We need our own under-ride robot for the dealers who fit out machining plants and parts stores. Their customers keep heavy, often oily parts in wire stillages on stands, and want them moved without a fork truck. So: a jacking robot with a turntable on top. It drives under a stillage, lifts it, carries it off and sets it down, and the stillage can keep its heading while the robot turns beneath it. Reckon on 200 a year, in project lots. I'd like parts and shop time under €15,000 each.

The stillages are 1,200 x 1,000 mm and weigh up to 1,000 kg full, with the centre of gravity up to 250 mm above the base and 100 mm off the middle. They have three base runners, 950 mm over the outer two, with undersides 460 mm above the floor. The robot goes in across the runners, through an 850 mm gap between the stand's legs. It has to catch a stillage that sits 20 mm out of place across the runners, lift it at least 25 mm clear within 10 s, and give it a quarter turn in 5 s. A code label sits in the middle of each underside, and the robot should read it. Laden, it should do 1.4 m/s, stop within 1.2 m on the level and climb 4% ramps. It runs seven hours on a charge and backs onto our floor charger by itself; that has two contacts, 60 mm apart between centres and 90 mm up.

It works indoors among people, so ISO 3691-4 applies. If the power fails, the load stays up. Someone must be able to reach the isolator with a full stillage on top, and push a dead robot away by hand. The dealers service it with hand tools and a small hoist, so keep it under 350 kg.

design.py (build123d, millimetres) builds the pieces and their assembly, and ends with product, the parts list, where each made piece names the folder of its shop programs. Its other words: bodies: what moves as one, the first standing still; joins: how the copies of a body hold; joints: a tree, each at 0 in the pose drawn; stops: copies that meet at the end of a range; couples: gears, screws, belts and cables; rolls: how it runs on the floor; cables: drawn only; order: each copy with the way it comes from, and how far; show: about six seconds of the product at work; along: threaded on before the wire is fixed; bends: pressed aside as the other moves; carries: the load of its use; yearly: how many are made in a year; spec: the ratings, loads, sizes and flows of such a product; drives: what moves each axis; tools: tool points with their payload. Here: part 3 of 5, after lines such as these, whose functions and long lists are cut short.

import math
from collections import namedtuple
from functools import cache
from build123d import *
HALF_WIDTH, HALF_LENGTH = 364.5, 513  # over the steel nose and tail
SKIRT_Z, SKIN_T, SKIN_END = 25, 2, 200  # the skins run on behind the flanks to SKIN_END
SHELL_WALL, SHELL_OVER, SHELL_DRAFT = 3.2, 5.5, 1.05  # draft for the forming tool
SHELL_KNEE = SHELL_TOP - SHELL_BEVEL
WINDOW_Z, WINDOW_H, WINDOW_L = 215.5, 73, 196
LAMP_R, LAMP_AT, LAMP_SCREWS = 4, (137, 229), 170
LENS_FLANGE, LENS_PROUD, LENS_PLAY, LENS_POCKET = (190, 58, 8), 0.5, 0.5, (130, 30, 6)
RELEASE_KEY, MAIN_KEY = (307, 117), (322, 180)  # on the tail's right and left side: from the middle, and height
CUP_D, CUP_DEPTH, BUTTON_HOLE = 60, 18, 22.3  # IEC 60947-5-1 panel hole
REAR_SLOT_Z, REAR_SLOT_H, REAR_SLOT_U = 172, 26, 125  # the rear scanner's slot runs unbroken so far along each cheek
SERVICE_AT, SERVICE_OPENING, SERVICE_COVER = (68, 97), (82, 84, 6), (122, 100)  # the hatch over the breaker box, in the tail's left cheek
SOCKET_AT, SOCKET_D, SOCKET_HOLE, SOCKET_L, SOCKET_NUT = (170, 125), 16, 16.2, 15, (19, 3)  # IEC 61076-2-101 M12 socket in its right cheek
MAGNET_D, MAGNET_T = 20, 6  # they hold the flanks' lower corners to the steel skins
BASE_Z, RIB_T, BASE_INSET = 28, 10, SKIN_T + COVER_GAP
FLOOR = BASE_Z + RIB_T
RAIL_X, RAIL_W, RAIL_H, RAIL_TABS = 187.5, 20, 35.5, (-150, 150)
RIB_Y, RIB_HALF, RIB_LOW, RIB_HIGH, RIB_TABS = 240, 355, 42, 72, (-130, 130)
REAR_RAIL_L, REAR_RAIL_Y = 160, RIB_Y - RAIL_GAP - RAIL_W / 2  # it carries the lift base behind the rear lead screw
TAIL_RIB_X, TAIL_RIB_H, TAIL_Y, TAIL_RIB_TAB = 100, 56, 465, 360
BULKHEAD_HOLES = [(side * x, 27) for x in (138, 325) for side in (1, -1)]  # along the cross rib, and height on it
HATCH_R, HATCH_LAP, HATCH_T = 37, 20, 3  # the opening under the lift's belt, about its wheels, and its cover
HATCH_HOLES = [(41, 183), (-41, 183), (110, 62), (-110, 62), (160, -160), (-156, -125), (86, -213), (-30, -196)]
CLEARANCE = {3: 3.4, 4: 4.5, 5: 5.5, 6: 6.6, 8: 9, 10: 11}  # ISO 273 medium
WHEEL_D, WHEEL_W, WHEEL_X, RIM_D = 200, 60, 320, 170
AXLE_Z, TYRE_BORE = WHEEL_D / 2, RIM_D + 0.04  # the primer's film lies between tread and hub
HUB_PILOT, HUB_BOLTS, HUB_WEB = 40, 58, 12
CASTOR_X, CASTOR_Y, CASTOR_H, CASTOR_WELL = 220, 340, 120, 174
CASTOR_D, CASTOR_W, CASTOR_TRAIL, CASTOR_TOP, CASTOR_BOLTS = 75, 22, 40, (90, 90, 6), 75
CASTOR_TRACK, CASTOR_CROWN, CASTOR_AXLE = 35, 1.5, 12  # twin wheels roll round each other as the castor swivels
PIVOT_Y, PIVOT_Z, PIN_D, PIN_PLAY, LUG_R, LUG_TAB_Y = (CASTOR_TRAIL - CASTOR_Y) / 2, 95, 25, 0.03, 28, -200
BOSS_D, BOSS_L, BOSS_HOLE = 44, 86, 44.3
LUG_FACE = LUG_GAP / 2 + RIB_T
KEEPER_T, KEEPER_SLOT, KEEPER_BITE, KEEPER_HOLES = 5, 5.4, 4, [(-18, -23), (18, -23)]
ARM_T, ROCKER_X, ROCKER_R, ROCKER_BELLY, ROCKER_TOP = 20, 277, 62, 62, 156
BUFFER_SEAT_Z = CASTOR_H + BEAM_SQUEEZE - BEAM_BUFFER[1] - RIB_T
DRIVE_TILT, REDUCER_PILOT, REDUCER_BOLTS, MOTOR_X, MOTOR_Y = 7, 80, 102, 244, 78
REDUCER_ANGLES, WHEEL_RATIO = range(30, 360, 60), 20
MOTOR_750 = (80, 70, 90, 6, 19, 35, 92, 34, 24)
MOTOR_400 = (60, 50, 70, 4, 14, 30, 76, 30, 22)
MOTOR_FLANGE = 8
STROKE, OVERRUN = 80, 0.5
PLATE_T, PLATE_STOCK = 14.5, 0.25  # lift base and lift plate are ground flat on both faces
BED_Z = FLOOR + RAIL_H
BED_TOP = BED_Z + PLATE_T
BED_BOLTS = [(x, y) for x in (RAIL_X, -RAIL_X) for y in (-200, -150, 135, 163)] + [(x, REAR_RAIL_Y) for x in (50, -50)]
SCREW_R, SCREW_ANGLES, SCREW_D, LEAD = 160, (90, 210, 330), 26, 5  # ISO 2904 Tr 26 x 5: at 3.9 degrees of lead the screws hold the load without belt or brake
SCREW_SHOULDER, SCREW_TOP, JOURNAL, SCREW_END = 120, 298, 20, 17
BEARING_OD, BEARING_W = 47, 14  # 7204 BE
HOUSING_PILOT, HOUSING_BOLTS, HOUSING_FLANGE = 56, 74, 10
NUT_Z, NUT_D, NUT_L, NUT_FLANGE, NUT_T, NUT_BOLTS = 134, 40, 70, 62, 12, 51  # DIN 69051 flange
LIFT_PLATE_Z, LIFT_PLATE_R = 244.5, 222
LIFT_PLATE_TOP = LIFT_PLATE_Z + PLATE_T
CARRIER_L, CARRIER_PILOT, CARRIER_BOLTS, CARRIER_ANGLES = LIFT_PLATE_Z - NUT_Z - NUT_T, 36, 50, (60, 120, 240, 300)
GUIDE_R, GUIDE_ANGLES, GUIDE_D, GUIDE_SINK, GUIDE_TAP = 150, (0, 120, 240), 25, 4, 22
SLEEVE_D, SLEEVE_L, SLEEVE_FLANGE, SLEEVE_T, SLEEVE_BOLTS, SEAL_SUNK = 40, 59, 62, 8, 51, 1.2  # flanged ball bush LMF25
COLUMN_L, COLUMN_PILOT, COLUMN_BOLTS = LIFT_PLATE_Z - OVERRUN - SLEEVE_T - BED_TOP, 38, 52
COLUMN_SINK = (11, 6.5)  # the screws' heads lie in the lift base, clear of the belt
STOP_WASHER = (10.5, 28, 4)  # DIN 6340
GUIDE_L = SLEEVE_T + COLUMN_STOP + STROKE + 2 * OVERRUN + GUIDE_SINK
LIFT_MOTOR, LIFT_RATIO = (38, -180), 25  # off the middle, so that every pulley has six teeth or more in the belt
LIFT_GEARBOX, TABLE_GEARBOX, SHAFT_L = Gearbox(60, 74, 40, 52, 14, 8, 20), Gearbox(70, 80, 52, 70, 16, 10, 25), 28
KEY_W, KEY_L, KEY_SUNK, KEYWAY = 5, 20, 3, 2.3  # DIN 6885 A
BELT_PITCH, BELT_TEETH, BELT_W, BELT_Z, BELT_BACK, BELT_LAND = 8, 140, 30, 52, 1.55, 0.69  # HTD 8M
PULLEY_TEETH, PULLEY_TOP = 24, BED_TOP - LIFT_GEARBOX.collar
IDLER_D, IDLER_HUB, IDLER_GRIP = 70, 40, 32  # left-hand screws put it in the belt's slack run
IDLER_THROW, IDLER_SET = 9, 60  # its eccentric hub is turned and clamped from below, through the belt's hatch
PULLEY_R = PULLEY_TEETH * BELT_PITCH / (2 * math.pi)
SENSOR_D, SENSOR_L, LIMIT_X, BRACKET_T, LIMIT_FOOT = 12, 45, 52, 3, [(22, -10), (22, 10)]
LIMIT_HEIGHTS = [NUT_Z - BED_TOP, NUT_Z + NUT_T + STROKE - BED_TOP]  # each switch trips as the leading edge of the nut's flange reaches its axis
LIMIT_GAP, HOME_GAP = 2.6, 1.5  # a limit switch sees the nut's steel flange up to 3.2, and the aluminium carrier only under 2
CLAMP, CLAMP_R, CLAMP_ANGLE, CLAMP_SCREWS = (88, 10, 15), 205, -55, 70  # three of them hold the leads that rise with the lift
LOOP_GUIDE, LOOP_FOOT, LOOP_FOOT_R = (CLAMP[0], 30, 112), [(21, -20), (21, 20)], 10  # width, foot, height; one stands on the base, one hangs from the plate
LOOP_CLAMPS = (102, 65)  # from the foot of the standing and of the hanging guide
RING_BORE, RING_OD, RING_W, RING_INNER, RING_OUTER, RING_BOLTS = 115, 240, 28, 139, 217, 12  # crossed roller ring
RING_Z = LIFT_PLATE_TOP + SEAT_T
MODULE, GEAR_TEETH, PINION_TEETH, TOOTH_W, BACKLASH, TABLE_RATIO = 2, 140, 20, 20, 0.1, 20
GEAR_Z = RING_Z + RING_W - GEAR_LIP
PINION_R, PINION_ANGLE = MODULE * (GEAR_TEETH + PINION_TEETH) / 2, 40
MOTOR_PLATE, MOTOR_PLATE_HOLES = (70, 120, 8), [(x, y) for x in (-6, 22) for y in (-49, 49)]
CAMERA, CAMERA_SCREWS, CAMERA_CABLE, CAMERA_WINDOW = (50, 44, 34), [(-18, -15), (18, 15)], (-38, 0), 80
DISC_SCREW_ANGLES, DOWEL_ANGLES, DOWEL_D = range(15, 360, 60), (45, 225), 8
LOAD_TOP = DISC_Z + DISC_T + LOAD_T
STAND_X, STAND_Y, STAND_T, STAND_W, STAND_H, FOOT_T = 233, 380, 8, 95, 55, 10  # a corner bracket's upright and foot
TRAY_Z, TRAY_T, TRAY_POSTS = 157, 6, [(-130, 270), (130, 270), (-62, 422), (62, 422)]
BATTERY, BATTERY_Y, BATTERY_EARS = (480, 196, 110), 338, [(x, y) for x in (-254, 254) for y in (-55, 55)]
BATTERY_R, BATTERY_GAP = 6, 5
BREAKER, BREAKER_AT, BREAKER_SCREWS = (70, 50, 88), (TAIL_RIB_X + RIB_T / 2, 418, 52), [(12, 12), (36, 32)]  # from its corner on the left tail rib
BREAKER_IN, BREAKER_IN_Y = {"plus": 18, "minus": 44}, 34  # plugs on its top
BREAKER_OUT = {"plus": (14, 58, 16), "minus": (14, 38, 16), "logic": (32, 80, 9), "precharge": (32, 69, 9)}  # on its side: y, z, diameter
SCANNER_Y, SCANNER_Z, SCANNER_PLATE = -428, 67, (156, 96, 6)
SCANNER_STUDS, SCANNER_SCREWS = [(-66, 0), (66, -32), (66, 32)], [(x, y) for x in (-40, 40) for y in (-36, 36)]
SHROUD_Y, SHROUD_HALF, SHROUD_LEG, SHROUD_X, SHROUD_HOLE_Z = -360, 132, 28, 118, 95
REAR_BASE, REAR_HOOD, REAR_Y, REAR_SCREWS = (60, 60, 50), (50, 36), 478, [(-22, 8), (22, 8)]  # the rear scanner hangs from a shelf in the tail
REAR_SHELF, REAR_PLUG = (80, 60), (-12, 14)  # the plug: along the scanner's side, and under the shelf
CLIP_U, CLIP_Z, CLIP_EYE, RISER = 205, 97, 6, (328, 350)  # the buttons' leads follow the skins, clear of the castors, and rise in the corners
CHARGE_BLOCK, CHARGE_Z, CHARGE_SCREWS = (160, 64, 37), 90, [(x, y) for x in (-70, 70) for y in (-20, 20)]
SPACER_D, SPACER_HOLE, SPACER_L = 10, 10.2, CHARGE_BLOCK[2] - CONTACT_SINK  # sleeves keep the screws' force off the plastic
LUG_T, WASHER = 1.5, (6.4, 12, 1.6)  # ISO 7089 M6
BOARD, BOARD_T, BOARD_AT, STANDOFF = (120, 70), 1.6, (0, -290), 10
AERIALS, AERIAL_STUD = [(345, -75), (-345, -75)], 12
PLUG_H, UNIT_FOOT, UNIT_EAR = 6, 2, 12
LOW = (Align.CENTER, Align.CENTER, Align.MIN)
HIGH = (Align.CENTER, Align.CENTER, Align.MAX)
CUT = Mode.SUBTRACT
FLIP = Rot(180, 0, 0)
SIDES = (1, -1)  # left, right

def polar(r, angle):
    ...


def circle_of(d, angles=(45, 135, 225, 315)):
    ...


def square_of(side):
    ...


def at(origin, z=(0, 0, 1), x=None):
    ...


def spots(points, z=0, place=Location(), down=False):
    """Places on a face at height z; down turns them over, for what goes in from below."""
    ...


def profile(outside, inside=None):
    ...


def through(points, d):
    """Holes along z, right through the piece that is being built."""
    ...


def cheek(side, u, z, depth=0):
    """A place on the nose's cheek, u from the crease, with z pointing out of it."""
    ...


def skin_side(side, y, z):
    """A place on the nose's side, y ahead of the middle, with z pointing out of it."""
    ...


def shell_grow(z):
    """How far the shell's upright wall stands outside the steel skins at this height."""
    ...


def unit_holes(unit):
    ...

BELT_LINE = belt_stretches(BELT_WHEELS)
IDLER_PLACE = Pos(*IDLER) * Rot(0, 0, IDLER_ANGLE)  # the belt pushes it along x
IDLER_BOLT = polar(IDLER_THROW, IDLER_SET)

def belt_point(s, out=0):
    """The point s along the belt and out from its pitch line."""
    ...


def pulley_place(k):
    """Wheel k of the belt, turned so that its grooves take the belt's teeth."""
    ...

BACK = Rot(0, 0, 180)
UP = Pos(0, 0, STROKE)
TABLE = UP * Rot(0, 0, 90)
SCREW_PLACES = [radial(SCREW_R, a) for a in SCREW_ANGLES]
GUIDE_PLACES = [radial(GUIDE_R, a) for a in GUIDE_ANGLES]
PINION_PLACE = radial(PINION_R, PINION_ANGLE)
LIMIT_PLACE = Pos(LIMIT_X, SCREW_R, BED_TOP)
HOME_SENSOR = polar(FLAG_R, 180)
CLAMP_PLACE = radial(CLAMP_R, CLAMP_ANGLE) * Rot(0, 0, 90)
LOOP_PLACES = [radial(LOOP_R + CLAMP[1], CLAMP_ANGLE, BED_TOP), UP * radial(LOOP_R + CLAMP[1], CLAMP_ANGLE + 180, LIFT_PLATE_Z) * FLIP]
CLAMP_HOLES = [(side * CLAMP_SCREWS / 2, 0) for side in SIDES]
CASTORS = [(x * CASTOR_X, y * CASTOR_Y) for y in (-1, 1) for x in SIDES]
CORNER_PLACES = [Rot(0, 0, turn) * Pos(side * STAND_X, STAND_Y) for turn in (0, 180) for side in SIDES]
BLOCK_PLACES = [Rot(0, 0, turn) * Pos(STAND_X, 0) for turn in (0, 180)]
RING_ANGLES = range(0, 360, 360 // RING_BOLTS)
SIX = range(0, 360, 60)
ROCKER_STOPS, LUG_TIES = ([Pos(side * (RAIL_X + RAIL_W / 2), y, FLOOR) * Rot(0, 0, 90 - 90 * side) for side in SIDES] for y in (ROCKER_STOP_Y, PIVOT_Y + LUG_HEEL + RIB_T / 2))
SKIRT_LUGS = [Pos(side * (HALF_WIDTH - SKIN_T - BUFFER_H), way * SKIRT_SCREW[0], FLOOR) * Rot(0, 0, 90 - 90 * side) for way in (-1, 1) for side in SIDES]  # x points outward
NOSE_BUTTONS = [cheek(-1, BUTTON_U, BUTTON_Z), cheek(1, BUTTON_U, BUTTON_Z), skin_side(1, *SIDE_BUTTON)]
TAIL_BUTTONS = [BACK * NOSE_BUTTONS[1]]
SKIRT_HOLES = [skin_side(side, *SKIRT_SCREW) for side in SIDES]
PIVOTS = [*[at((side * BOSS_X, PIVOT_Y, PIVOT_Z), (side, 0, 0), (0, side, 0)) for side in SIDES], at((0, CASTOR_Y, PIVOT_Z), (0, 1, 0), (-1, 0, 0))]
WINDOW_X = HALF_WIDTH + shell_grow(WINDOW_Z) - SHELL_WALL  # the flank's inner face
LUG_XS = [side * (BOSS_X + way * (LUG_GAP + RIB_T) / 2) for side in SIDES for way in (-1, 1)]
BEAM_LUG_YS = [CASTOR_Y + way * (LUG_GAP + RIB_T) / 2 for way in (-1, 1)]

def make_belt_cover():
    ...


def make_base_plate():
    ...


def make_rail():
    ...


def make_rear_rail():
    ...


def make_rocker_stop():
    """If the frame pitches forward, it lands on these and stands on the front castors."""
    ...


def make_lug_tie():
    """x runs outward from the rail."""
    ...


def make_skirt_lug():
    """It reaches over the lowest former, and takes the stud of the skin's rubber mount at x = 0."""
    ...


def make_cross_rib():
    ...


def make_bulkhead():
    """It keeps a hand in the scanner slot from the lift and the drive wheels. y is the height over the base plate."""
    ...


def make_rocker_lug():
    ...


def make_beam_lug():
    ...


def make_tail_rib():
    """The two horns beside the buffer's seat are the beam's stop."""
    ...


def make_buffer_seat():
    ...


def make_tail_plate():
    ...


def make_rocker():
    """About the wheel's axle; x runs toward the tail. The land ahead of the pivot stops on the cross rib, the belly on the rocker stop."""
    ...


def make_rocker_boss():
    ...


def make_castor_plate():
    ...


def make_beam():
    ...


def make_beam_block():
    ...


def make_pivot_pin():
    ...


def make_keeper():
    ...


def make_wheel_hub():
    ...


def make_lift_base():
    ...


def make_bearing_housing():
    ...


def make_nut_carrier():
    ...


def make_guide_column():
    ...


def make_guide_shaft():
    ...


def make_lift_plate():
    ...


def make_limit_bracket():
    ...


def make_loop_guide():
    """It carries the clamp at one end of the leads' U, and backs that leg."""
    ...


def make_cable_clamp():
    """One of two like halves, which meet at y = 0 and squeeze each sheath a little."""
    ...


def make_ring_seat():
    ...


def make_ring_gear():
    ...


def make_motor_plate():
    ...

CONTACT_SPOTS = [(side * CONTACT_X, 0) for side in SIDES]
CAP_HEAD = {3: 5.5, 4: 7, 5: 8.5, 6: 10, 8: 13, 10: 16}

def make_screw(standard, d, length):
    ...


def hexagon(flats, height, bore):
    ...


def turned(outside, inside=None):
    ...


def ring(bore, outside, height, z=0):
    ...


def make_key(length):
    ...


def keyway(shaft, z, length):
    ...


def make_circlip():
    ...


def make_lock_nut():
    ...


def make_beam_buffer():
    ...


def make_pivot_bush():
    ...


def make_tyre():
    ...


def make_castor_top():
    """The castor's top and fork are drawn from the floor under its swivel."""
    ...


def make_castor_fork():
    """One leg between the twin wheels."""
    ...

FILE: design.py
def make_castor_wheel():
    """The crowned tread swivels on a narrow patch."""
    half, bore, rim = CASTOR_W / 2, CASTOR_AXLE / 2 + 0.03, CASTOR_D / 2 - CASTOR_CROWN
    with BuildPart() as wheel:
        with BuildSketch(Plane.XZ):
            with BuildLine():
                Polyline((rim, half), (bore, half), (bore, -half), (rim, -half))
                ThreePointArc((rim, -half), (CASTOR_D / 2, 0), (rim, half))
            make_face()
        revolve(axis=Axis.Z)
    return wheel.part


def motor_section(size):
    """A servo motor's square, fluted at the corners for its screws."""
    square, _, bolts, screw = size[:4]
    with BuildSketch() as face:
        Rectangle(square, square)
        with PolarLocations(bolts / 2 + 10, 4, 45):
            SlotCenterToCenter(20, CAP_HEAD[screw] + 2, mode=CUT)
    return face.sketch


def make_motor_stator(size):
    """The flange's face is z = 0 and the shaft points to -z."""
    square, pilot, bolts, screw, shaft, _, stator = size[:7]
    fluted = motor_section(size)
    with BuildPart() as case:
        with BuildSketch():
            RectangleRounded(square, square, 4)
        extrude(amount=MOTOR_FLANGE)
        extrude(fluted, stator)
        Cylinder(pilot / 2 - 0.01, 3, align=HIGH)
        through(circle_of(bolts), CLEARANCE[screw])
        through([(0, 0)], shaft + 0.06)
        with Locations((0, 0, 16)):  # the air gap
            Cylinder(square / 4 + 0.5, stator - 28, align=LOW, mode=CUT)
    return case.part


MOTOR_KEYS = {14: (5, 2), 19: (6, 2.5)}  # DIN 6885: width, and height over the shaft


def make_motor_rotor(size):
    """With the key that it is sold with."""
    square, _, _, _, shaft, out, stator, brake, encoder = size
    width, rise = MOTOR_KEYS[shaft]
    with BuildPart() as rotor:
        revolve(profile([(shaft, -out, 0.5), (shaft, 16.1), (square / 2, 16.1), (square / 2, stator - 12.1), (shaft, stator - 12.1), (shaft, stator + brake + encoder / 2)]), Axis.Z)
        with BuildSketch(Plane.YZ):
            with Locations((0, -out / 2 - 2)):
                SlotOverall(out - 10, width, rotation=90)
        extrude(amount=shaft / 2 + rise)
    return rotor.part


def motor_plugs(size):
    """Where the power and the encoder lead leave, and which way: straight on the large motor, elbows on the small ones."""
    square, stator, brake, encoder = size[0], *size[6:]
    if size is MOTOR_750:
        return [(Vector(square / 2 + 16, 0, z), Vector(1, 0, 0)) for z in (stator + brake - 14, stator + brake + encoder / 2)]
    return [(Vector(square / 2 + 10, y, stator - 6), Vector(0, 0, -1)) for y in (-10, 10)]


def make_motor_brake(size):
    """The brake's housing and the encoder's cap behind it, with the two sockets."""
    square, _, _, _, shaft, _, stator, brake, encoder = size
    fluted = Pos(0, 0, stator) * motor_section(size)
    with BuildPart() as rear:
        extrude(fluted, brake + encoder)
        chamfer(rear.faces().sort_by(Axis.Z)[-1].edges().filter_by(GeomType.LINE).group_by(SortBy.LENGTH)[-1], 2)
        with Locations((0, 0, stator)):
            Cylinder(shaft / 2 + 0.1, brake + encoder / 2 + 1, align=LOW, mode=CUT)
        for end, way in motor_plugs(size):
            with Locations(at(end, -way)):
                Cylinder(8, 18 if way.X else 24, align=LOW)
            if way.Z:
                with Locations((square / 2 + 7, end.Y, stator + 17)):
                    Box(22, 17, 18)
    return rear.part


REDUCER_FACE = ROCKER_X - ARM_T / 2
REDUCER_INPUT = at((MOTOR_Y, 0, MOTOR_X - REDUCER_FACE), (1, 0, 0), (0, 0, -1))
REDUCER_NOSE = WHEEL_X - REDUCER_FACE


def input_seat(size, depth):
    """The room for a reducer's input shaft, and the pilot and threads for its motor, under the places that are set."""
    _, pilot, bolts, screw, shaft = size[:5]
    Cylinder(pilot / 2, 3.5, align=HIGH, mode=CUT)
    Cylinder(shaft / 2 + 4.6, depth, align=HIGH, mode=CUT)
    with Locations((0, 0, -9)):
        Cylinder(shaft / 2 + 10.05, 6.1, mode=CUT)
    with Locations(*circle_of(bolts)):
        Cylinder(screw / 2, 13, align=HIGH, mode=CUT)


def make_reducer_case():
    """z runs out along the axle from the mounting face, x toward the motor."""
    square = MOTOR_750[0]
    back = MOTOR_X - square / 2 - REDUCER_FACE
    with BuildPart() as case:
        revolve(profile([(120, -12, 1), (120, 0), (REDUCER_PILOT - 0.02, 0), (REDUCER_PILOT - 0.02, REDUCER_NOSE - 10, 1)]), Axis.Z)
        with BuildSketch(Plane.XY.offset(-6)):
            RectangleRounded(80, 78, 24)
            with Locations((MOTOR_Y / 2 - 2, 0)):
                Rectangle(MOTOR_Y - 4, 52)
        extrude(amount=back + 6)
        with BuildSketch(Plane(REDUCER_INPUT)):
            RectangleRounded(square, square, 4)
        extrude(amount=-13)
        with Locations(REDUCER_INPUT):
            input_seat(MOTOR_750, MOTOR_Y - 21)
        with Locations((0, 0, back + 10)):
            Cylinder(20.05, 200, align=LOW, mode=CUT)
        with Locations(*circle_of(REDUCER_BOLTS, REDUCER_ANGLES)):
            Cylinder(4, 12, align=HIGH, mode=CUT)
        with Locations((20, 0, MOTOR_X - REDUCER_FACE)):  # where the bevel gears meet
            Box(6, 20, 20, mode=CUT)
    return case.part


def make_reducer_output():
    with BuildPart() as output:
        revolve(profile([(40, -50), (40, REDUCER_NOSE - 9.9), (76, REDUCER_NOSE - 9.9), (76, REDUCER_NOSE, 0.5), (HUB_PILOT - 0.03, REDUCER_NOSE), (HUB_PILOT - 0.03, REDUCER_NOSE + 6, 1)]), Axis.Z)
        through(circle_of(HUB_BOLTS, SIX), 8)
    return output.part


def input_sleeve(size, length):
    shaft, out = size[4:6]
    width, rise = MOTOR_KEYS[shaft]
    with BuildPart() as sleeve:
        revolve(profile([(shaft + 9, -length), (shaft + 9, -12), (shaft + 20, -12), (shaft + 20, -6), (shaft + 9, -6), (shaft + 9, -5)], [(0, -length), (0, -out - 1), (shaft, -out - 1), (shaft, -5, 0.5)]), Axis.Z)
        Box(shaft / 2 + rise + 0.3, width, out + 1, align=(Align.MIN, Align.CENTER, Align.MAX), mode=CUT)
    return sleeve.part


def make_reducer_input():
    return input_sleeve(MOTOR_750, MOTOR_Y - 21.5)


def make_gearbox_case(box):
    """A two-stage planetary gearbox; the output face is z = 0 and the shaft points to -z."""
    square, body = MOTOR_400[0], box.size - 2 * (box is TABLE_GEARBOX)
    with BuildPart() as case:
        revolve(profile([(box.pilot - 0.02, -3, 0.5), (box.pilot - 0.02, 0), (body, 0, 0.5), (body, box.length - 22), (square - 4, box.length - 22), (square - 4, box.length)]), Axis.Z)
        with BuildSketch(Plane.XY.offset(box.length)):
            RectangleRounded(square, square, 4)
        extrude(amount=-18)
        if box is TABLE_GEARBOX:  # the square housing of its taper roller bearings
            with BuildSketch():
                RectangleRounded(box.size, box.size, 6)
            extrude(amount=24)
        through([(0, 0)], 20.06)
        with Locations((0, 0, box.length)):
            input_seat(MOTOR_400, 45)
        with Locations(*circle_of(box.bolts)):
            Cylinder(2.5, 12, align=LOW, mode=CUT)
    return case.part


def make_gearbox_input():
    return input_sleeve(MOTOR_400, 36)


def shaft_end(box):
    return -box.collar - SHAFT_L


def make_gearbox_output(box):
    slot = keyway(box.shaft, shaft_end(box) + SHAFT_L / 2, box.key)
    with BuildPart() as shaft:
        revolve(profile([(box.shaft - 0.02, shaft_end(box), 0.5), (box.shaft - 0.02, -box.collar), (20, -box.collar),
                         (20, box.length - 44.9), (23, box.length - 44.9), (23, box.length - 36.1)]), Axis.Z)
        extrude(slot, KEY_W, mode=CUT)
        with Locations((0, 0, shaft_end(box))):
            Cylinder(2.5, 13, align=LOW, mode=CUT)
    return shaft.part


# ================================================================ bought: lift and turntable
SCREW_FOOT = PULLEY_TOP - SHAFT_L


def make_lead_screw():
    slot = keyway(SCREW_END, PULLEY_TOP - SHAFT_L / 2, KEY_L)
    with BuildPart() as screw:
        revolve(profile([(SCREW_END - 0.02, SCREW_FOOT, 0.5), (SCREW_END - 0.02, PULLEY_TOP), (JOURNAL, PULLEY_TOP), (JOURNAL, SCREW_SHOULDER), (SCREW_D, SCREW_SHOULDER), (SCREW_D, SCREW_TOP, 1.2)]), Axis.Z)
        extrude(slot, KEY_W, mode=CUT)
        with Locations((0, 0, SCREW_FOOT)):
            Cylinder(4, 18, align=LOW, mode=CUT)
        with BuildSketch(Plane.XY.offset(SCREW_TOP)):  # a hexagon key holds it here while its nut and pulley are tightened
            RegularPolygon(4, 6, major_radius=False)
        extrude(amount=-10, mode=CUT)
    return screw.part


def make_lead_nut():
    with BuildPart() as nut:
        revolve(profile([(NUT_FLANGE, 0), (NUT_FLANGE, NUT_T), (NUT_D - 0.02, NUT_T), (NUT_D - 0.02, NUT_L, 0.8)],
                        [(32, 0), (32, 1), (SCREW_D, 1), (SCREW_D, NUT_L - 1), (32, NUT_L - 1), (32, NUT_L)]), Axis.Z)
        Box(48, NUT_FLANGE + 2, 200, mode=Mode.INTERSECT)
        through(circle_of(NUT_BOLTS, (45, 90, 135, 225, 270, 315)), CLEARANCE[6])
    return nut.part


def race(diameter, width, ball):
    return [(diameter, 0), (diameter, (width - ball) / 2), (diameter + ball, width / 2), (diameter, (width + ball) / 2), (diameter, width)]


def make_bearing_inner():
    return turned(race(32, BEARING_W, 7), [(JOURNAL, 0, 0.6), (JOURNAL, BEARING_W, 0.6)])


def make_bearing_outer():
    return turned([(BEARING_OD, 0, 0.6), (BEARING_OD, BEARING_W, 0.6)], race(32.1, BEARING_W, 7))


def make_ball_bush():
    """The flange's seat is z = 0; the seals lie a little inside the ends."""
    end, bore = SLEEVE_L - SLEEVE_T, GUIDE_D + 0.04
    with BuildPart() as bush:
        revolve(profile([(SLEEVE_FLANGE, -SLEEVE_T), (SLEEVE_FLANGE, 0), (SLEEVE_D, 0), (SLEEVE_D, end, 0.8)],
                        [(34, -SLEEVE_T), (34, SEAL_SUNK - SLEEVE_T), (bore, SEAL_SUNK - SLEEVE_T), (bore, end - SEAL_SUNK), (34, end - SEAL_SUNK), (34, end)]), Axis.Z)
        with Locations(*spots(circle_of(SLEEVE_BOLTS), -SLEEVE_T, down=True)):
            CounterBoreHole(CLEARANCE[5] / 2, 4.5, 5.1, SLEEVE_T)
    return bush.part


def make_pulley(bore):
    """A flanged HTD 8M pulley, its hub up; z = 0 is the belt's middle."""
    face, outside, top = BELT_W / 2 + 1, PULLEY_R - BELT_LAND, PULLEY_TOP - BELT_Z
    seat = top - SHAFT_L - 0.5
    with BuildPart() as pulley:
        revolve(profile([(66, -face - 2), (66, -face), (2 * outside, -face), (2 * outside, face), (66, face), (66, face + 2), (34, face + 2), (34, top, 0.5)],
                        [(27, -face - 2), (27, seat), (bore, seat), (bore, top, 0.5)]), Axis.Z)
        with BuildSketch():
            with PolarLocations(outside, PULLEY_TEETH):
                Polygon((-3.6, -1.6), (0.2, -3.1), (0.2, 3.1), (-3.6, 1.6), align=None)
        extrude(amount=face, both=True, mode=CUT)
        Box(bore / 2 + KEYWAY, KEY_W, 100, align=(Align.MIN, Align.CENTER, Align.CENTER), mode=CUT)
    return pulley.part


def make_belt():
    tooth = [(-2.7, 0), (-1.3, 3.3), (1.3, 3.3), (2.7, 0)]
    inside = [belt_point(k * BELT_PITCH + along, -BELT_LAND - depth + 0.03) for k in range(BELT_TEETH) for along, depth in tooth]
    edges, s = [], 0
    for length, _, _, r in BELT_LINE:
        points = [belt_point(s + part * length, BELT_BACK) for part in (0, 0.5, 1)]
        edges.append(Edge.make_three_point_arc(*points) if r else Edge.make_line(points[0], points[2]))
        s += length
    with BuildPart() as belt:
        extrude(Face(Wire(edges), [Wire.make_polygon(inside)]), BELT_W / 2, both=True)
    return belt.part


IDLER_ENDS = [BELT_Z - BED_Z + way * (BELT_W / 2 + 2) for way in (-1, 1)]


def make_idler_hub():
    """z = 0 is the underside of the lift base. A hexagon key beside its screw swings it into the belt."""
    low, high = IDLER_ENDS[0] - 0.1, IDLER_ENDS[1] + 0.1
    with BuildPart() as hub:
        revolve(profile([(IDLER_HUB + 6, low - 3), (IDLER_HUB + 6, low), (IDLER_HUB, low), (IDLER_HUB, high), (IDLER_HUB + 6, high), (IDLER_HUB + 6, 0)]), Axis.Z)
        with Locations(*spots([IDLER_BOLT], low - 3, down=True)):
            CounterBoreHole(10.5 / 2, 17.5 / 2, 3 - low - IDLER_GRIP)
        with BuildSketch(Plane.XY.offset(low - 3)):
            with Locations(polar(-IDLER_THROW, IDLER_SET)):
                RegularPolygon(4, 6, major_radius=False)
        extrude(amount=8, mode=CUT)
    return hub.part


def make_idler_roller():
    return turned([(IDLER_D, z, 0.5) for z in IDLER_ENDS], [(IDLER_HUB + 0.06, z) for z in IDLER_ENDS])


def make_ring_inner():
    with BuildPart() as inner:
        revolve(profile(race(177.9, RING_W, 16), [(RING_BORE, 0, 1), (RING_BORE, RING_W, 1)]), Axis.Z)
        through(circle_of(RING_INNER, RING_ANGLES), 8)
    return inner.part


RING_SINK = 8.6


def make_ring_outer():
    with BuildPart() as outer:
        revolve(profile([(RING_OD - 0.02, 0, 1), (RING_OD - 0.02, RING_W, 1)], race(178, RING_W, 16)), Axis.Z)
        with Locations(*spots(circle_of(RING_OUTER, RING_ANGLES), down=True)):
            CounterBoreHole(CLEARANCE[8] / 2, 7, RING_SINK)
    return outer.part


# ================================================================ bought: electrics
def plugs(sockets, z):
    """Keyed plugs, seated in their sockets on a unit's top."""
    for x, y, d in sockets.values():
        with Locations((x, y, z)):
            Cylinder(d / 2, PLUG_H, align=LOW)
            with Locations((0, d / 2)):
                Box(d / 4, 2, PLUG_H - 2, align=LOW)


def make_unit(unit, fins=0):
    """A cased electric unit on a foot with two ears."""
    (length, width, height), sockets = unit
    with BuildPart() as case:
        with BuildSketch():
            RectangleRounded(length + 2 * UNIT_EAR, width, 3)
        extrude(amount=UNIT_FOOT)
        through(unit_holes(unit), CLEARANCE[4])
        Box(length, width, height, align=LOW)
        if fins:
            with Locations(*[(0, side * width / 2, height / 2 + 2) for side in SIDES]):
                with GridLocations(length / (fins + 1), 0, fins, 1):
                    Box(length / (fins + 1) - 3, 20, height, mode=CUT)
        plugs(sockets, height)
    return case.part


BATTERY_PLUGS = {"key": (10, 55, 12), "data": (40, 80, 12)}  # on its left end: y, z, diameter

POWER_PLUGS = {name: (BREAKER_AT[0] + x, BREAKER_AT[1] + BREAKER_IN_Y - BATTERY_Y, 40) for name, x in BREAKER_IN.items()}  # elbows on its back, over the breaker box
CHARGE_PLUG_X, CHARGE_PLUG_Z = 70, 55


def make_battery():
    length, width, height = BATTERY
    with BuildPart() as pack:
        Box(*BATTERY, align=LOW)
        fillet(pack.edges().filter_by(Axis.Z), BATTERY_R)
        with BuildSketch():
            RectangleRounded(length + 52, width - 24, 6)
        extrude(amount=3)
        through(BATTERY_EARS, CLEARANCE[6])
        with Locations((0, 0, height)):  # sunk grips
            with GridLocations(length - 120, 0, 2, 1):
                Box(36, 110, 30, mode=CUT)
        for y, z, d in BATTERY_PLUGS.values():
            with Locations(at((length / 2, y, z), (1, 0, 0))):
                Cylinder(d / 2, PLUG_H, align=LOW)
        with Locations(*[at((side * CHARGE_PLUG_X, width / 2, CHARGE_PLUG_Z), (0, 1, 0)) for side in SIDES]):
            Cylinder(9, PLUG_H, align=LOW)
        for x, y, z in POWER_PLUGS.values():
            with Locations((x, width / 2, z)):
                Box(20, y - width / 2 + 8, 26, align=(Align.CENTER, Align.MIN, Align.MIN))
    return pack.part


def make_breaker_box():
    """Its face looks to +y, at the service hatch."""
    width, depth, height = BREAKER
    with BuildPart() as box:
        Box(*BREAKER, align=Align.MIN)
        with BuildSketch(Plane.YZ):
            with Locations(*BREAKER_SCREWS):
                Circle(CLEARANCE[5] / 2)
        extrude(amount=width, mode=CUT)
        with BuildSketch(Plane.XZ.offset(-depth)):
            with Locations((26, 64)):  # the isolator's handle
                RectangleRounded(32, 9, 2)
            with Locations((57, 72), (57, 52)):  # fuse caps
                Circle(7)
            with Locations((26, 19)):  # the supply socket's cap
                Circle(14)
        extrude(amount=-9)
        plugs({name: (x, BREAKER_IN_Y, 16) for name, x in BREAKER_IN.items()}, height)
        for y, z, d in BREAKER_OUT.values():
            with Locations(at((width, y, z), (1, 0, 0))):
                Cylinder(d / 2, PLUG_H, align=LOW)
    return box.part


SCANNER_BASE, SCANNER_HOOD, SCANNER_LID_SCREWS = (106, 106, 59), (76, 57), 84


def make_scanner_base():
    head = make_screw("ISO7380", 5, 10)
    with BuildPart() as base:
        with BuildSketch():
            RectangleRounded(*SCANNER_BASE[:2], 10)
        extrude(amount=SCANNER_BASE[2])
        chamfer(base.edges().group_by(Axis.Z)[-1], 3)
        with Locations(*spots(square_of(SCANNER_LID_SCREWS), SCANNER_BASE[2])):
            add(head)
        with Locations(*SCANNER_SCREWS):
            Cylinder(2.5, 10, align=LOW, mode=CUT)
        with Locations(at((0, SCANNER_BASE[1] / 2, SHROUD_HOLE_Z - SCANNER_Z), (0, 1, 0))):
            Cylinder(7, 8, align=LOW)
    return base.part


def make_rear_scanner_base():
    with BuildPart() as base:
        with BuildSketch():
            RectangleRounded(*REAR_BASE[:2], 6)
        extrude(amount=REAR_BASE[2])
        chamfer(base.edges().group_by(Axis.Z)[-1], 2)
        with Locations(*REAR_SCREWS):
            Cylinder(2, 8, align=LOW, mode=CUT)
        with Locations(at((-REAR_BASE[0] / 2, *REAR_PLUG), (-1, 0, 0))):
            Cylinder(7, PLUG_H, align=LOW)
    return base.part


def make_scanner_hood(d, height):
    with BuildPart() as hood:
        Cylinder(d / 2, height, align=LOW)
        fillet(hood.edges().group_by(Axis.Z)[-1], 4)
    return hood.part


def make_camera():
    with BuildPart() as camera:
        with BuildSketch():
            RectangleRounded(*CAMERA[:2], 4)
        extrude(amount=CAMERA[2] - 6)
        Cylinder(15, CAMERA[2], align=LOW)
        with Locations(*CAMERA_SCREWS):
            Cylinder(2, 11, align=LOW, mode=CUT)
        with Locations((CAMERA_CABLE[0] + 5, 0, 12)):  # elbow plug
            Box(22, 12, 12)
    return camera.part


def make_sensor():
    """An M12 inductive switch; its face is z = 0 and looks to +z."""
    return turned([(8, -SENSOR_L - 6), (8, -SENSOR_L), (SENSOR_D, -SENSOR_L), (SENSOR_D, 0, 0.5)])


def make_release_socket():
    """Its flange seats on the skin at z = 0."""
    return turned([(SOCKET_D, -SOCKET_L, 0.8), (SOCKET_D, 0), (20, 0), (20, 4, 0.5)], [(0, -SOCKET_L), (0, -4), (12, -4), (12, 4)])


def make_aerial():
    with BuildPart() as aerial:
        revolve(profile([(6, -AERIAL_STUD), (6, 0), (12, 0), (12, 18), (9, 24), (7, 70, 1)]), Axis.Z)
        with BuildSketch():
            RegularPolygon(7, 6, major_radius=False)
        extrude(amount=6)
    return aerial.part


def make_cable_lug():
    with BuildPart() as terminal:
        with BuildSketch():
            Circle(7)
            Rectangle(10, 16, align=(Align.CENTER, Align.MIN))
            Circle(3.2, mode=CUT)
        extrude(amount=LUG_T)
        with Locations(at((0, 12, 5), (0, 1, 0))):
            Cylinder(5, 14, align=LOW)
    return terminal.part


SWITCH_DEEP, SWITCH_NECK = 47, 13  # behind the panel's front


def make_switch_body():
    """The barrel of a 22 mm panel switch; its collar seats at z = 0."""
    return turned([(22, -SWITCH_NECK), (22, 0), (29.5, 0), (29.5, 11, 1)], [(0, -SWITCH_NECK), (0, 4), (18.2, 4), (18.2, 11)])


def make_switch_nut():
    with BuildPart() as nut:
        revolve(profile([(29, -8), (29, -2)], [(22, -8), (22, -2)]), Axis.Z)
        with PolarLocations(14.5, 12):
            Cylinder(1.4, 20, mode=CUT)
    return nut.part


def make_switch_contacts():
    with BuildPart() as contacts:
        with BuildSketch(Plane.XY.offset(-SWITCH_NECK)):
            RectangleRounded(29.5, 29.5, 2)
        extrude(amount=-6)
        with Locations((0, 0, -SWITCH_NECK - 6)):
            with GridLocations(10, 0, 2, 1):
                Box(9.7, 38, SWITCH_DEEP - SWITCH_NECK - 6, align=HIGH)
    return contacts.part


def make_stop_head():
    """The 40 mm mushroom, with the arrows that show the way to release it."""
    with BuildPart() as head:
        with Locations((0, 0, 39)):
            Cylinder(20, 19, align=HIGH)
        fillet(head.edges().group_by(Axis.Z)[-1], 9.5)
        fillet(head.edges().group_by(Axis.Z)[0], 1.5)
        with Locations((0, 0, 10.2)):
            Cylinder(9.02, 26, align=LOW)
        with BuildSketch(Plane.XY.offset(39)):
            for angle in (0, 120, 240):
                SlotArc(CenterArc((0, 0), 7.6, angle, 60), 1.4)
                with Locations(Pos(*polar(7.6, angle)) * Rot(0, 0, angle + 30)):
                    RegularPolygon(2.8, 3)
        extrude(amount=-0.7, mode=CUT)
    return head.part


def make_switch_head(d, rise, height):
    with BuildPart() as head:
        with Locations((0, 0, rise)):
            Cylinder(d / 2, height, align=HIGH)
        fillet(head.edges().group_by(Axis.Z)[-1], 0.45 * height)
        with Locations((0, 0, 4)):
            Cylinder(9.1, rise - 5, align=LOW)
    return head.part


# ================================================================ where things stand
TILTED = (0, math.cos(math.radians(DRIVE_TILT)), math.sin(math.radians(DRIVE_TILT)))
REDUCERS = [at((side * REDUCER_FACE, 0, AXLE_Z), (side, 0, 0), TILTED) for side in SIDES]
WHEELS = [place * Pos(0, 0, REDUCER_NOSE) for place in REDUCERS]
WHEEL_MOTORS = [place * REDUCER_INPUT for place in REDUCERS]
CASTOR_PLACES = [Pos(x, y) for x, y in CASTORS]
CASTOR_WHEELS = [place * Pos(side * CASTOR_TRACK / 2, CASTOR_TRAIL, CASTOR_D / 2) * Rot(0, 90, 0) for place in CASTOR_PLACES for side in SIDES]
SPINDLES = [pulley_place(k) for k in (0, 1, 4)]
LIFT_SHAFT = pulley_place(2)
MESH = (PINION_ANGLE * GEAR_TEETH / 360 % 1 - 0.5) * 360 / PINION_TEETH  # a tooth of the pinion stands in a gap of the gear
TABLE_DRIVE = UP * PINION_PLACE * Pos(0, 0, LIFT_PLATE_TOP)
PINION = TABLE_DRIVE * Rot(0, 0, 180 + MESH)
GEARBOXES = [Pos(*LIFT_MOTOR, BED_TOP), TABLE_DRIVE * FLIP]
GEARBOX_SHAFTS = [LIFT_SHAFT * Pos(0, 0, BED_TOP), PINION * FLIP]
SMALL_MOTORS = [place * Pos(0, 0, box.length) * Rot(0, 0, 180) for place, box in zip(GEARBOXES, (LIFT_GEARBOX, TABLE_GEARBOX))]
SHAFT_ENDS = [place * Pos(0, 0, shaft_end(box)) for place, box in zip(GEARBOX_SHAFTS, (LIFT_GEARBOX, TABLE_GEARBOX))]
IDLER_SEAT = IDLER_PLACE * Pos(0, 0, BED_Z)
NUT_PLACES = [UP * place * Pos(0, 0, NUT_Z) for place in SCREW_PLACES]
CARRIER_SPOTS = [p for place in SCREW_PLACES for p in spots(circle_of(CARRIER_BOLTS, CARRIER_ANGLES), STROKE + LIFT_PLATE_TOP, place)]
GUIDE_FOOT = STROKE + LIFT_PLATE_Z + GUIDE_SINK - GUIDE_L
SENSOR_NUT = (17, 4, SENSOR_D)
SENSORS = [*[at((NUT_FLANGE / 2 + LIMIT_GAP, SCREW_R, BED_TOP + z), (-1, 0, 0), (0, 0, 1)) for z in LIMIT_HEIGHTS],
           UP * Pos(*HOME_SENSOR, GEAR_Z - 6 - HOME_GAP) * Rot(0, 0, 90)]
LIMIT_REACH, HOME_REACH = LIMIT_X - NUT_FLANGE / 2 - LIMIT_GAP, GEAR_Z - 6 - HOME_GAP - LIFT_PLATE_TOP
SENSOR_WALLS = [(LIMIT_REACH, BRACKET_T), (LIMIT_REACH, BRACKET_T), (HOME_REACH, PLATE_T)]  # from the face to the wall, and its thickness
TOP = TABLE * Pos(0, 0, LOAD_TOP)
CORNERS, BLOCKS = [TOP * place for place in CORNER_PLACES], [TOP * place for place in BLOCK_PLACES]
STAND_TOP = FOOT_T + STAND_H
LAMPS = [cheek(side, *LAMP_AT, SKIN_T) for side in SIDES]
LAMP_BOARD_Z = -LENS_FLANGE[2] - BOARD_T
STOP, START, SIDE_STOP, TAIL_STOP = [place * Pos(0, 0, -CUP_DEPTH) for place in NOSE_BUTTONS + TAIL_BUTTONS]
SKIRT_SPOTS = [turn * place for turn in (Location(), BACK) for place in SKIRT_HOLES]
RELEASE, KEY = BACK * skin_side(1, *RELEASE_KEY), BACK * skin_side(-1, *MAIN_KEY)
SERVICE, SOCKET = BACK * cheek(-1, *SERVICE_AT), BACK * cheek(1, *SOCKET_AT)
BREAKER_SIDE = Pos(*BREAKER_AT) * at((BREAKER[0], 0, 0), (1, 0, 0), (0, 1, 0))
BUFFER_SEATS = [Pos(side * TAIL_RIB_X, CASTOR_Y, BUFFER_SEAT_Z) for side in SIDES]
REAR_SCANNER = Pos(0, REAR_Y, REAR_SLOT_Z + REAR_HOOD[1] / 2 + REAR_BASE[2]) * FLIP
CLIPS = [*[turn * cheek(side, CLIP_U, CLIP_Z, SKIN_T) * FLIP for turn, side in ((Location(), -1), (Location(), 1), (BACK, 1))], BACK * cheek(1, CLIP_U, REAR_SCANNER.position.Z - REAR_PLUG[1], SKIN_T) * FLIP]
LEAN = math.radians(SHELL_DRAFT)
PANES = [at((side * WINDOW_X, 0, WINDOW_Z), (side * math.cos(LEAN), 0, math.sin(LEAN)), (0, side, 0)) for side in SIDES]
MAGNET_Z = SHELL_KNEE - (MAGNET_T + SHELL_WALL - SHELL_OVER) / math.tan(LEAN) - MAGNET_D / 2  # where it fills the gap under the leaning flank
MAGNETS = [at((side * (HALF_WIDTH + shell_grow(MAGNET_Z) - SHELL_WALL), way * (SKIN_END + 12), MAGNET_Z), (-side * math.cos(LEAN), 0, -math.sin(LEAN))) for side in SIDES for way in (-1, 1)]
CLAMP_Z = BED_TOP + SPACER_L + CLAMP[1]
LOOP_GRIPS = [place * at((-CLAMP[1], 0, z), (-1, 0, 0), (0, 1, 0)) for place, z in zip(LOOP_PLACES, LOOP_CLAMPS)]  # z points away from the guide
LOOP_SPOTS = [spot for place in LOOP_GRIPS for spot in spots(CLAMP_HOLES, CLAMP[1], place)]
LOOP_NUTS = [spot for place in LOOP_GRIPS for spot in spots(CLAMP_HOLES, -CLAMP[1] - BRACKET_T, place, True)]
CHARGER = at((0, TAIL_Y + RIB_T, CHARGE_Z), (0, 1, 0), (-1, 0, 0))
LUGS = [CHARGER * Pos(x, y) * Rot(0, 180, 0) for x, y in CONTACT_SPOTS]
SCANNER = Pos(0, SCANNER_Y, SCANNER_Z)
PACK = Pos(0, BATTERY_Y, TRAY_Z + TRAY_T)
ALONG_X, ALONG_Y = ((0, -1, 0), (1, 0, 0)), ((1, 0, 0), (0, 1, 0))  # plates that stand on edge
BULKHEAD = at((0, -RIB_Y - RIB_T, FLOOR), *ALONG_X)


def screws(name, places):
    return [place * make_screw(*SCREWS[name]) for place in places]


def each(piece, places):
    return [place * piece for place in places]


def ring_of(places, points, z=0, down=False):
    return [spot for place in places for spot in spots(points, z, place, down)]


def raised(places, z):
    return [place * Pos(0, 0, z) for place in places]


# Every screw in a metal thread is set with medium thread locker.
SCREWS = {
    "Keeper screw": ("ISO4762", 6, 12), "Castor screw": ("ISO4762", 8, 20), "Reducer screw": ("ISO4762", 8, 30), "Wheel motor screw": ("ISO4762", 6, 20),
    "Wheel screw": ("ISO4762", 8, 20), "Lift base screw": ("ISO4762", 8, 30), "Housing screw": ("ISO4762", 6, 20), "Nut screw": ("ISO4762", 6, 25),
    "Carrier screw": ("ISO4762", 6, 30), "Column screw": ("ISO4762", 6, 20), "Bush screw": ("ISO4762", 5, 16), "Guide screw": ("ISO4762", 10, 30),
    "Stop screw": ("ISO7380", 10, 20), "Pulley screw": ("ISO7380", 8, 16), "Shaft screw": ("ISO7380", 5, 12), "Lift gearbox screw": ("ISO10642", 5, 25),
    "Table gearbox screw": ("ISO10642", 5, 16), "Small motor screw": ("ISO4762", 4, 16), "Motor plate screw": ("ISO4762", 6, 20),
    "Inner ring screw": ("ISO4762", 8, 35), "Outer ring screw": ("ISO4762", 8, 30), "Home flag": ("ISO4762", 6, 10), "Limit bracket screw": ("ISO4762", 5, 12),
    "Camera screw": ("ISO4762", 4, 20), "Disc screw": ("ISO10642", 8, 25), "Load plate screw": ("ISO10642", 10, 30), "Bracket screw": ("ISO10642", 8, 30),
    "Drum screw": ("ISO7380", 5, 12), "Tray screw": ("ISO10642", 6, 16), "Battery screw": ("ISO4762", 6, 10), "Scanner screw": ("ISO4762", 5, 12),
    "Shroud screw": ("ISO7380", 6, 12), "Charge block screw": ("ISO4762", 6, 35), "Terminal screw": ("ISO4762", 6, 35), "Unit screw": ("ISO4762", 4, 8),
    "Board screw": ("ISO7380", 3, 6), "Lamp screw": ("ISO7380", 3, 8), "Deck screw": ("ISO7380", 6, 12), "Skirt screw": ("ISO7380", 6, 12),
    "Bulkhead screw": ("ISO7380", 5, 10), "Belt cover screw": ("ISO10642", 4, 12), "Clamp screw": ("ISO4762", 6, 55),
    "Idler screw": ("ISO4762", 10, 45), "Rear scanner screw": ("ISO4762", 4, 12), "Loop guide screw": ("ISO4762", 5, 12), "Loop clamp screw": ("ISO4762", 6, 30),
    "Cover screw": ("ISO7380", 6, 16), "Service cover screw": ("ISO7380", 6, 10), "Breaker screw": ("ISO4762", 5, 80)}

if __name__ == "__main__":
    switch_body, switch_nut, switch_contacts = make_switch_body(), make_switch_nut(), make_switch_contacts()
    assembly = Compound(children=[
        Pos(0, 0, BASE_Z) * make_base_plate(),  # Base plate-1
        *each(make_rail(), [at((side * RAIL_X, 0, FLOOR), *ALONG_Y) for side in SIDES]),  # Rail
        at((0, REAR_RAIL_Y, FLOOR), *ALONG_X) * make_rear_rail(),  # Rear rail-1
        *each(make_cross_rib(), [at((0, way * (RIB_Y + RIB_T / 2), FLOOR), *ALONG_X) for way in (-1, 1)]),  # Cross rib
        *each(make_rocker_lug(), [at((x, PIVOT_Y, PIVOT_Z), *ALONG_Y) for x in LUG_XS]),  # Rocker lug
        *each(make_tail_rib(), [at((side * TAIL_RIB_X, TAIL_RIB_TAB, FLOOR), *ALONG_Y) for side in SIDES]),  # Tail rib
        *each(make_beam_lug(), [at((0, y, PIVOT_Z), *ALONG_X) for y in BEAM_LUG_YS]),  # Beam lug
        at((0, TAIL_Y + RIB_T / 2, FLOOR), *ALONG_X) * make_tail_plate(),  # Tail plate-1
        *each(make_rocker_stop(), [place * Rot(90, 0, 0) for place in ROCKER_STOPS]),  # Rocker stop
        *each(make_lug_tie(), [place * Rot(90, 0, 0) for place in LUG_TIES]),  # Lug tie
        *each(make_buffer_seat(), BUFFER_SEATS),  # Buffer seat
        *each(make_beam_buffer(), raised(BUFFER_SEATS, RIB_T)),  # Beam buffer
        *each(make_skirt_lug(), [place * Rot(90, 0, 0) for place in SKIRT_LUGS]),  # Skirt lug
        *each(make_rocker(), [at((side * ROCKER_X, 0, AXLE_Z), *ALONG_Y) for side in SIDES]),  # Rocker
        *each(make_rocker_boss(), PIVOTS[:2]),  # Rocker boss
        *each(make_castor_plate(), [place * Pos(0, 0, CASTOR_H) * turn for place, turn in zip(CASTOR_PLACES, (Location(), BACK))]),  # Castor plate
        Pos(0, CASTOR_Y, CASTOR_H) * make_beam(),  # Beam-1
        PIVOTS[2] * make_beam_block(),  # Beam block-1
        *each(make_pivot_bush(), [place * turn * Pos(0, 0, BOSS_L / 2) for place in PIVOTS for turn in (Location(), FLIP)]),  # Pivot bush
        *each(make_pivot_pin(), PIVOTS),  # Pivot pin
        *each(make_keeper(), raised(PIVOTS, LUG_FACE)),  # Keeper
        *screws("Keeper screw", ring_of(PIVOTS, KEEPER_HOLES, LUG_FACE + KEEPER_T)),  # Keeper screw
        *each(make_castor_top(), CASTOR_PLACES),  # Castor top
        *each(make_castor_fork(), CASTOR_PLACES),  # Castor fork
        *each(make_castor_wheel(), CASTOR_WHEELS),  # Castor wheel
        *screws("Castor screw", ring_of(CASTOR_PLACES, square_of(CASTOR_BOLTS), CASTOR_H - CASTOR_TOP[2], True)),  # Castor screw
        *each(make_reducer_case(), REDUCERS),  # Reducer case
        *each(make_reducer_output(), REDUCERS),  # Reducer output
        *each(make_reducer_input(), WHEEL_MOTORS),  # Reducer input
        *screws("Reducer screw", ring_of(REDUCERS, circle_of(REDUCER_BOLTS, REDUCER_ANGLES), ARM_T)),  # Reducer screw
        *each(make_motor_stator(MOTOR_750), WHEEL_MOTORS),  # Wheel motor stator
        *each(make_motor_rotor(MOTOR_750), WHEEL_MOTORS),  # Wheel motor rotor
        *each(make_motor_brake(MOTOR_750), WHEEL_MOTORS),  # Wheel motor brake and encoder
        *screws("Wheel motor screw", ring_of(WHEEL_MOTORS, circle_of(MOTOR_750[2]), MOTOR_FLANGE)),  # Wheel motor screw
        *each(make_wheel_hub(), WHEELS),  # Wheel hub
        *each(make_tyre(), WHEELS),  # Tyre
        *screws("Wheel screw", ring_of(WHEELS, circle_of(HUB_BOLTS, SIX), HUB_WEB)),  # Wheel screw
        BULKHEAD * make_bulkhead(),  # Bulkhead-1
        *screws("Bulkhead screw", spots(BULKHEAD_HOLES, SKIN_T, BULKHEAD)),  # Bulkhead screw
        Pos(0, 0, BASE_Z - HATCH_T) * make_belt_cover(),  # Belt cover-1
        *screws("Belt cover screw", spots(HATCH_HOLES, BASE_Z - HATCH_T, down=True)),  # Belt cover screw

        Pos(0, 0, BED_Z) * make_lift_base(),  # Lift base-1
        *screws("Lift base screw", spots(BED_BOLTS, BED_TOP)),  # Lift base screw
        *each(make_bearing_housing(), raised(SCREW_PLACES, BED_TOP)),  # Bearing housing
        *screws("Housing screw", ring_of(SCREW_PLACES, circle_of(HOUSING_BOLTS), BED_TOP + HOUSING_FLANGE)),  # Housing screw
        *each(make_bearing_outer(), [place * Pos(0, 0, SCREW_SHOULDER - k * BEARING_W) for place in SCREW_PLACES for k in (2, 1)]),  # Screw bearing outer ring
        *each(make_bearing_inner(), [place * Pos(0, 0, SCREW_SHOULDER - k * BEARING_W) for place in SCREW_PLACES for k in (2, 1)]),  # Screw bearing inner ring
        *each(make_circlip(), raised(SCREW_PLACES, SCREW_SHOULDER)),  # Circlip
        *each(make_lead_screw(), SPINDLES),  # Lead screw
        *each(make_lead_nut(), NUT_PLACES),  # Lead nut
        *each(make_lock_nut(), raised(SPINDLES, SCREW_SHOULDER - 2 * BEARING_W)),  # Lock nut
        *each(make_nut_carrier(), raised(NUT_PLACES, NUT_T)),  # Nut carrier
        *screws("Nut screw", ring_of(NUT_PLACES, circle_of(NUT_BOLTS), 0, True)),  # Nut screw
        *each(make_pulley(SCREW_END), raised(SPINDLES, BELT_Z)),  # Screw pulley
        *each(ring(8.4, 24, 2, -2.5), raised(SPINDLES, SCREW_FOOT)),  # Pulley washer
        *screws("Pulley screw", ring_of(SPINDLES, [(0, 0)], SCREW_FOOT - 2.5, True)),  # Pulley screw
        *each(make_key(KEY_L), [place * Pos(SCREW_END / 2 - KEY_SUNK, 0, PULLEY_TOP - SHAFT_L / 2) * Rot(0, 90, 0) for place in SPINDLES]),  # Key
        SHAFT_ENDS[0] * Pos(LIFT_GEARBOX.shaft / 2 - KEY_SUNK, 0, SHAFT_L / 2) * Rot(0, 90, 0) * make_key(LIFT_GEARBOX.key),  # Key-4
        GEARBOXES[0] * make_gearbox_case(LIFT_GEARBOX),  # Lift gearbox case-1
        GEARBOX_SHAFTS[0] * make_gearbox_output(LIFT_GEARBOX),  # Lift gearbox output-1
        SMALL_MOTORS[0] * make_gearbox_input(),  # Lift gearbox input-1
        *screws("Lift gearbox screw", spots(circle_of(LIFT_GEARBOX.bolts), -PLATE_T, GEARBOXES[0], True)),  # Lift gearbox screw
        *each(make_motor_stator(MOTOR_400), SMALL_MOTORS),  # Small motor stator
        *each(make_motor_rotor(MOTOR_400), SMALL_MOTORS),  # Small motor rotor
        *each(make_motor_brake(MOTOR_400), SMALL_MOTORS),  # Small motor brake and encoder
        *screws("Small motor screw", ring_of(SMALL_MOTORS, circle_of(MOTOR_400[2]), MOTOR_FLANGE)),  # Small motor screw
        LIFT_SHAFT * Pos(0, 0, BELT_Z) * make_pulley(LIFT_GEARBOX.shaft),  # Motor pulley-1
        *each(ring(5.3, 20, 1.5, -2), SHAFT_ENDS),  # Shaft washer
        *screws("Shaft screw", ring_of(SHAFT_ENDS, [(0, 0)], -2, True)),  # Shaft screw
        Pos(0, 0, BELT_Z) * make_belt(),  # Belt-1
        IDLER_SEAT * make_idler_hub(),  # Idler hub-1
        IDLER_SEAT * make_idler_roller(),  # Idler roller-1
        *screws("Idler screw", spots([IDLER_BOLT], -IDLER_GRIP, IDLER_SEAT, True)),  # Idler screw
        *each(make_guide_column(), raised(GUIDE_PLACES, BED_TOP)),  # Guide column
        *screws("Column screw", ring_of(GUIDE_PLACES, circle_of(COLUMN_BOLTS), BED_Z + COLUMN_SINK[1], True)),  # Column screw
        *each(make_ball_bush(), ring_of(GUIDE_PLACES, [(0, 0)], BED_TOP + COLUMN_L, True)),  # Ball bush
        *screws("Bush screw", ring_of(GUIDE_PLACES, circle_of(SLEEVE_BOLTS), BED_TOP + COLUMN_L + SLEEVE_T - 5.1)),  # Bush screw
        LIMIT_PLACE * make_limit_bracket(),  # Limit bracket-1
        *screws("Limit bracket screw", spots(LIMIT_FOOT, BRACKET_T, LIMIT_PLACE)),  # Limit bracket screw
        *each(make_sensor(), SENSORS),  # Inductive switch
        *each(hexagon(*SENSOR_NUT), [place * Pos(0, 0, z) for place, (reach, wall) in zip(SENSORS, SENSOR_WALLS) for z in (-reach, -reach - wall - SENSOR_NUT[1])]),  # Switch nut
        *each(make_cable_clamp(), [place * Rot(way * 90, 0, 0) for place in (CLAMP_PLACE * Pos(0, 0, CLAMP_Z), *LOOP_GRIPS) for way in (-1, 1)]),  # Cable clamp
        *screws("Clamp screw", spots(CLAMP_HOLES, CLAMP_Z + CLAMP[1] + WASHER[2], CLAMP_PLACE)),  # Clamp screw
        *each(make_loop_guide(), LOOP_PLACES),  # Loop guide
        *screws("Loop guide screw", ring_of(LOOP_PLACES, LOOP_FOOT, BRACKET_T)),  # Loop guide screw
        *screws("Loop clamp screw", raised(LOOP_SPOTS, WASHER[2])),  # Loop clamp screw

        UP * Pos(0, 0, LIFT_PLATE_Z) * make_lift_plate(),  # Lift plate-1
        *screws("Carrier screw", raised(CARRIER_SPOTS, WASHER[2])),  # Carrier screw
        *each(make_guide_shaft(), raised(GUIDE_PLACES, GUIDE_FOOT)),  # Guide shaft
        *screws("Guide screw", raised(GUIDE_PLACES, STROKE + LIFT_PLATE_TOP)),  # Guide screw
        *each(ring(*STOP_WASHER), raised(GUIDE_PLACES, GUIDE_FOOT - STOP_WASHER[2])),  # Stop washer
        *screws("Stop screw", ring_of(GUIDE_PLACES, [(0, 0)], GUIDE_FOOT - STOP_WASHER[2], True)),  # Stop screw
        UP * Pos(0, 0, LIFT_PLATE_TOP) * make_ring_seat(),  # Ring seat-1
        UP * Pos(0, 0, RING_Z) * make_ring_inner(),  # Roller ring inner-1
        TABLE * Pos(0, 0, RING_Z) * make_ring_outer(),  # Roller ring outer-1
        *screws("Inner ring screw", spots(circle_of(RING_INNER, RING_ANGLES), LIFT_PLATE_Z, UP, True)),  # Inner ring screw
        *screws("Outer ring screw", spots(circle_of(RING_OUTER, RING_ANGLES), RING_Z + RING_SINK, TABLE, True)),  # Outer ring screw
        TABLE * Pos(0, 0, GEAR_Z) * make_ring_gear(),  # Ring gear-1

        *screws("Home flag", spots([HOME_SENSOR], GEAR_Z, TABLE, True)),  # Home flag
        *each(turned([(DOWEL_D, 0, 0.6), (DOWEL_D, 24, 0.6)]), spots(circle_of(RING_OUTER, DOWEL_ANGLES), RING_Z + RING_W, TABLE)),  # Dowel
        TABLE_DRIVE * make_motor_plate(),  # Motor plate-1
        *screws("Motor plate screw", spots(MOTOR_PLATE_HOLES, MOTOR_PLATE[2], TABLE_DRIVE)),  # Motor plate screw
        GEARBOXES[1] * make_gearbox_case(TABLE_GEARBOX),  # Table gearbox case-1
        GEARBOX_SHAFTS[1] * make_gearbox_output(TABLE_GEARBOX),  # Table gearbox output-1
        SHAFT_ENDS[1] * Pos(TABLE_GEARBOX.shaft / 2 - KEY_SUNK, 0, SHAFT_L / 2) * Rot(0, 90, 0) * make_key(TABLE_GEARBOX.key),  # Pinion key-1
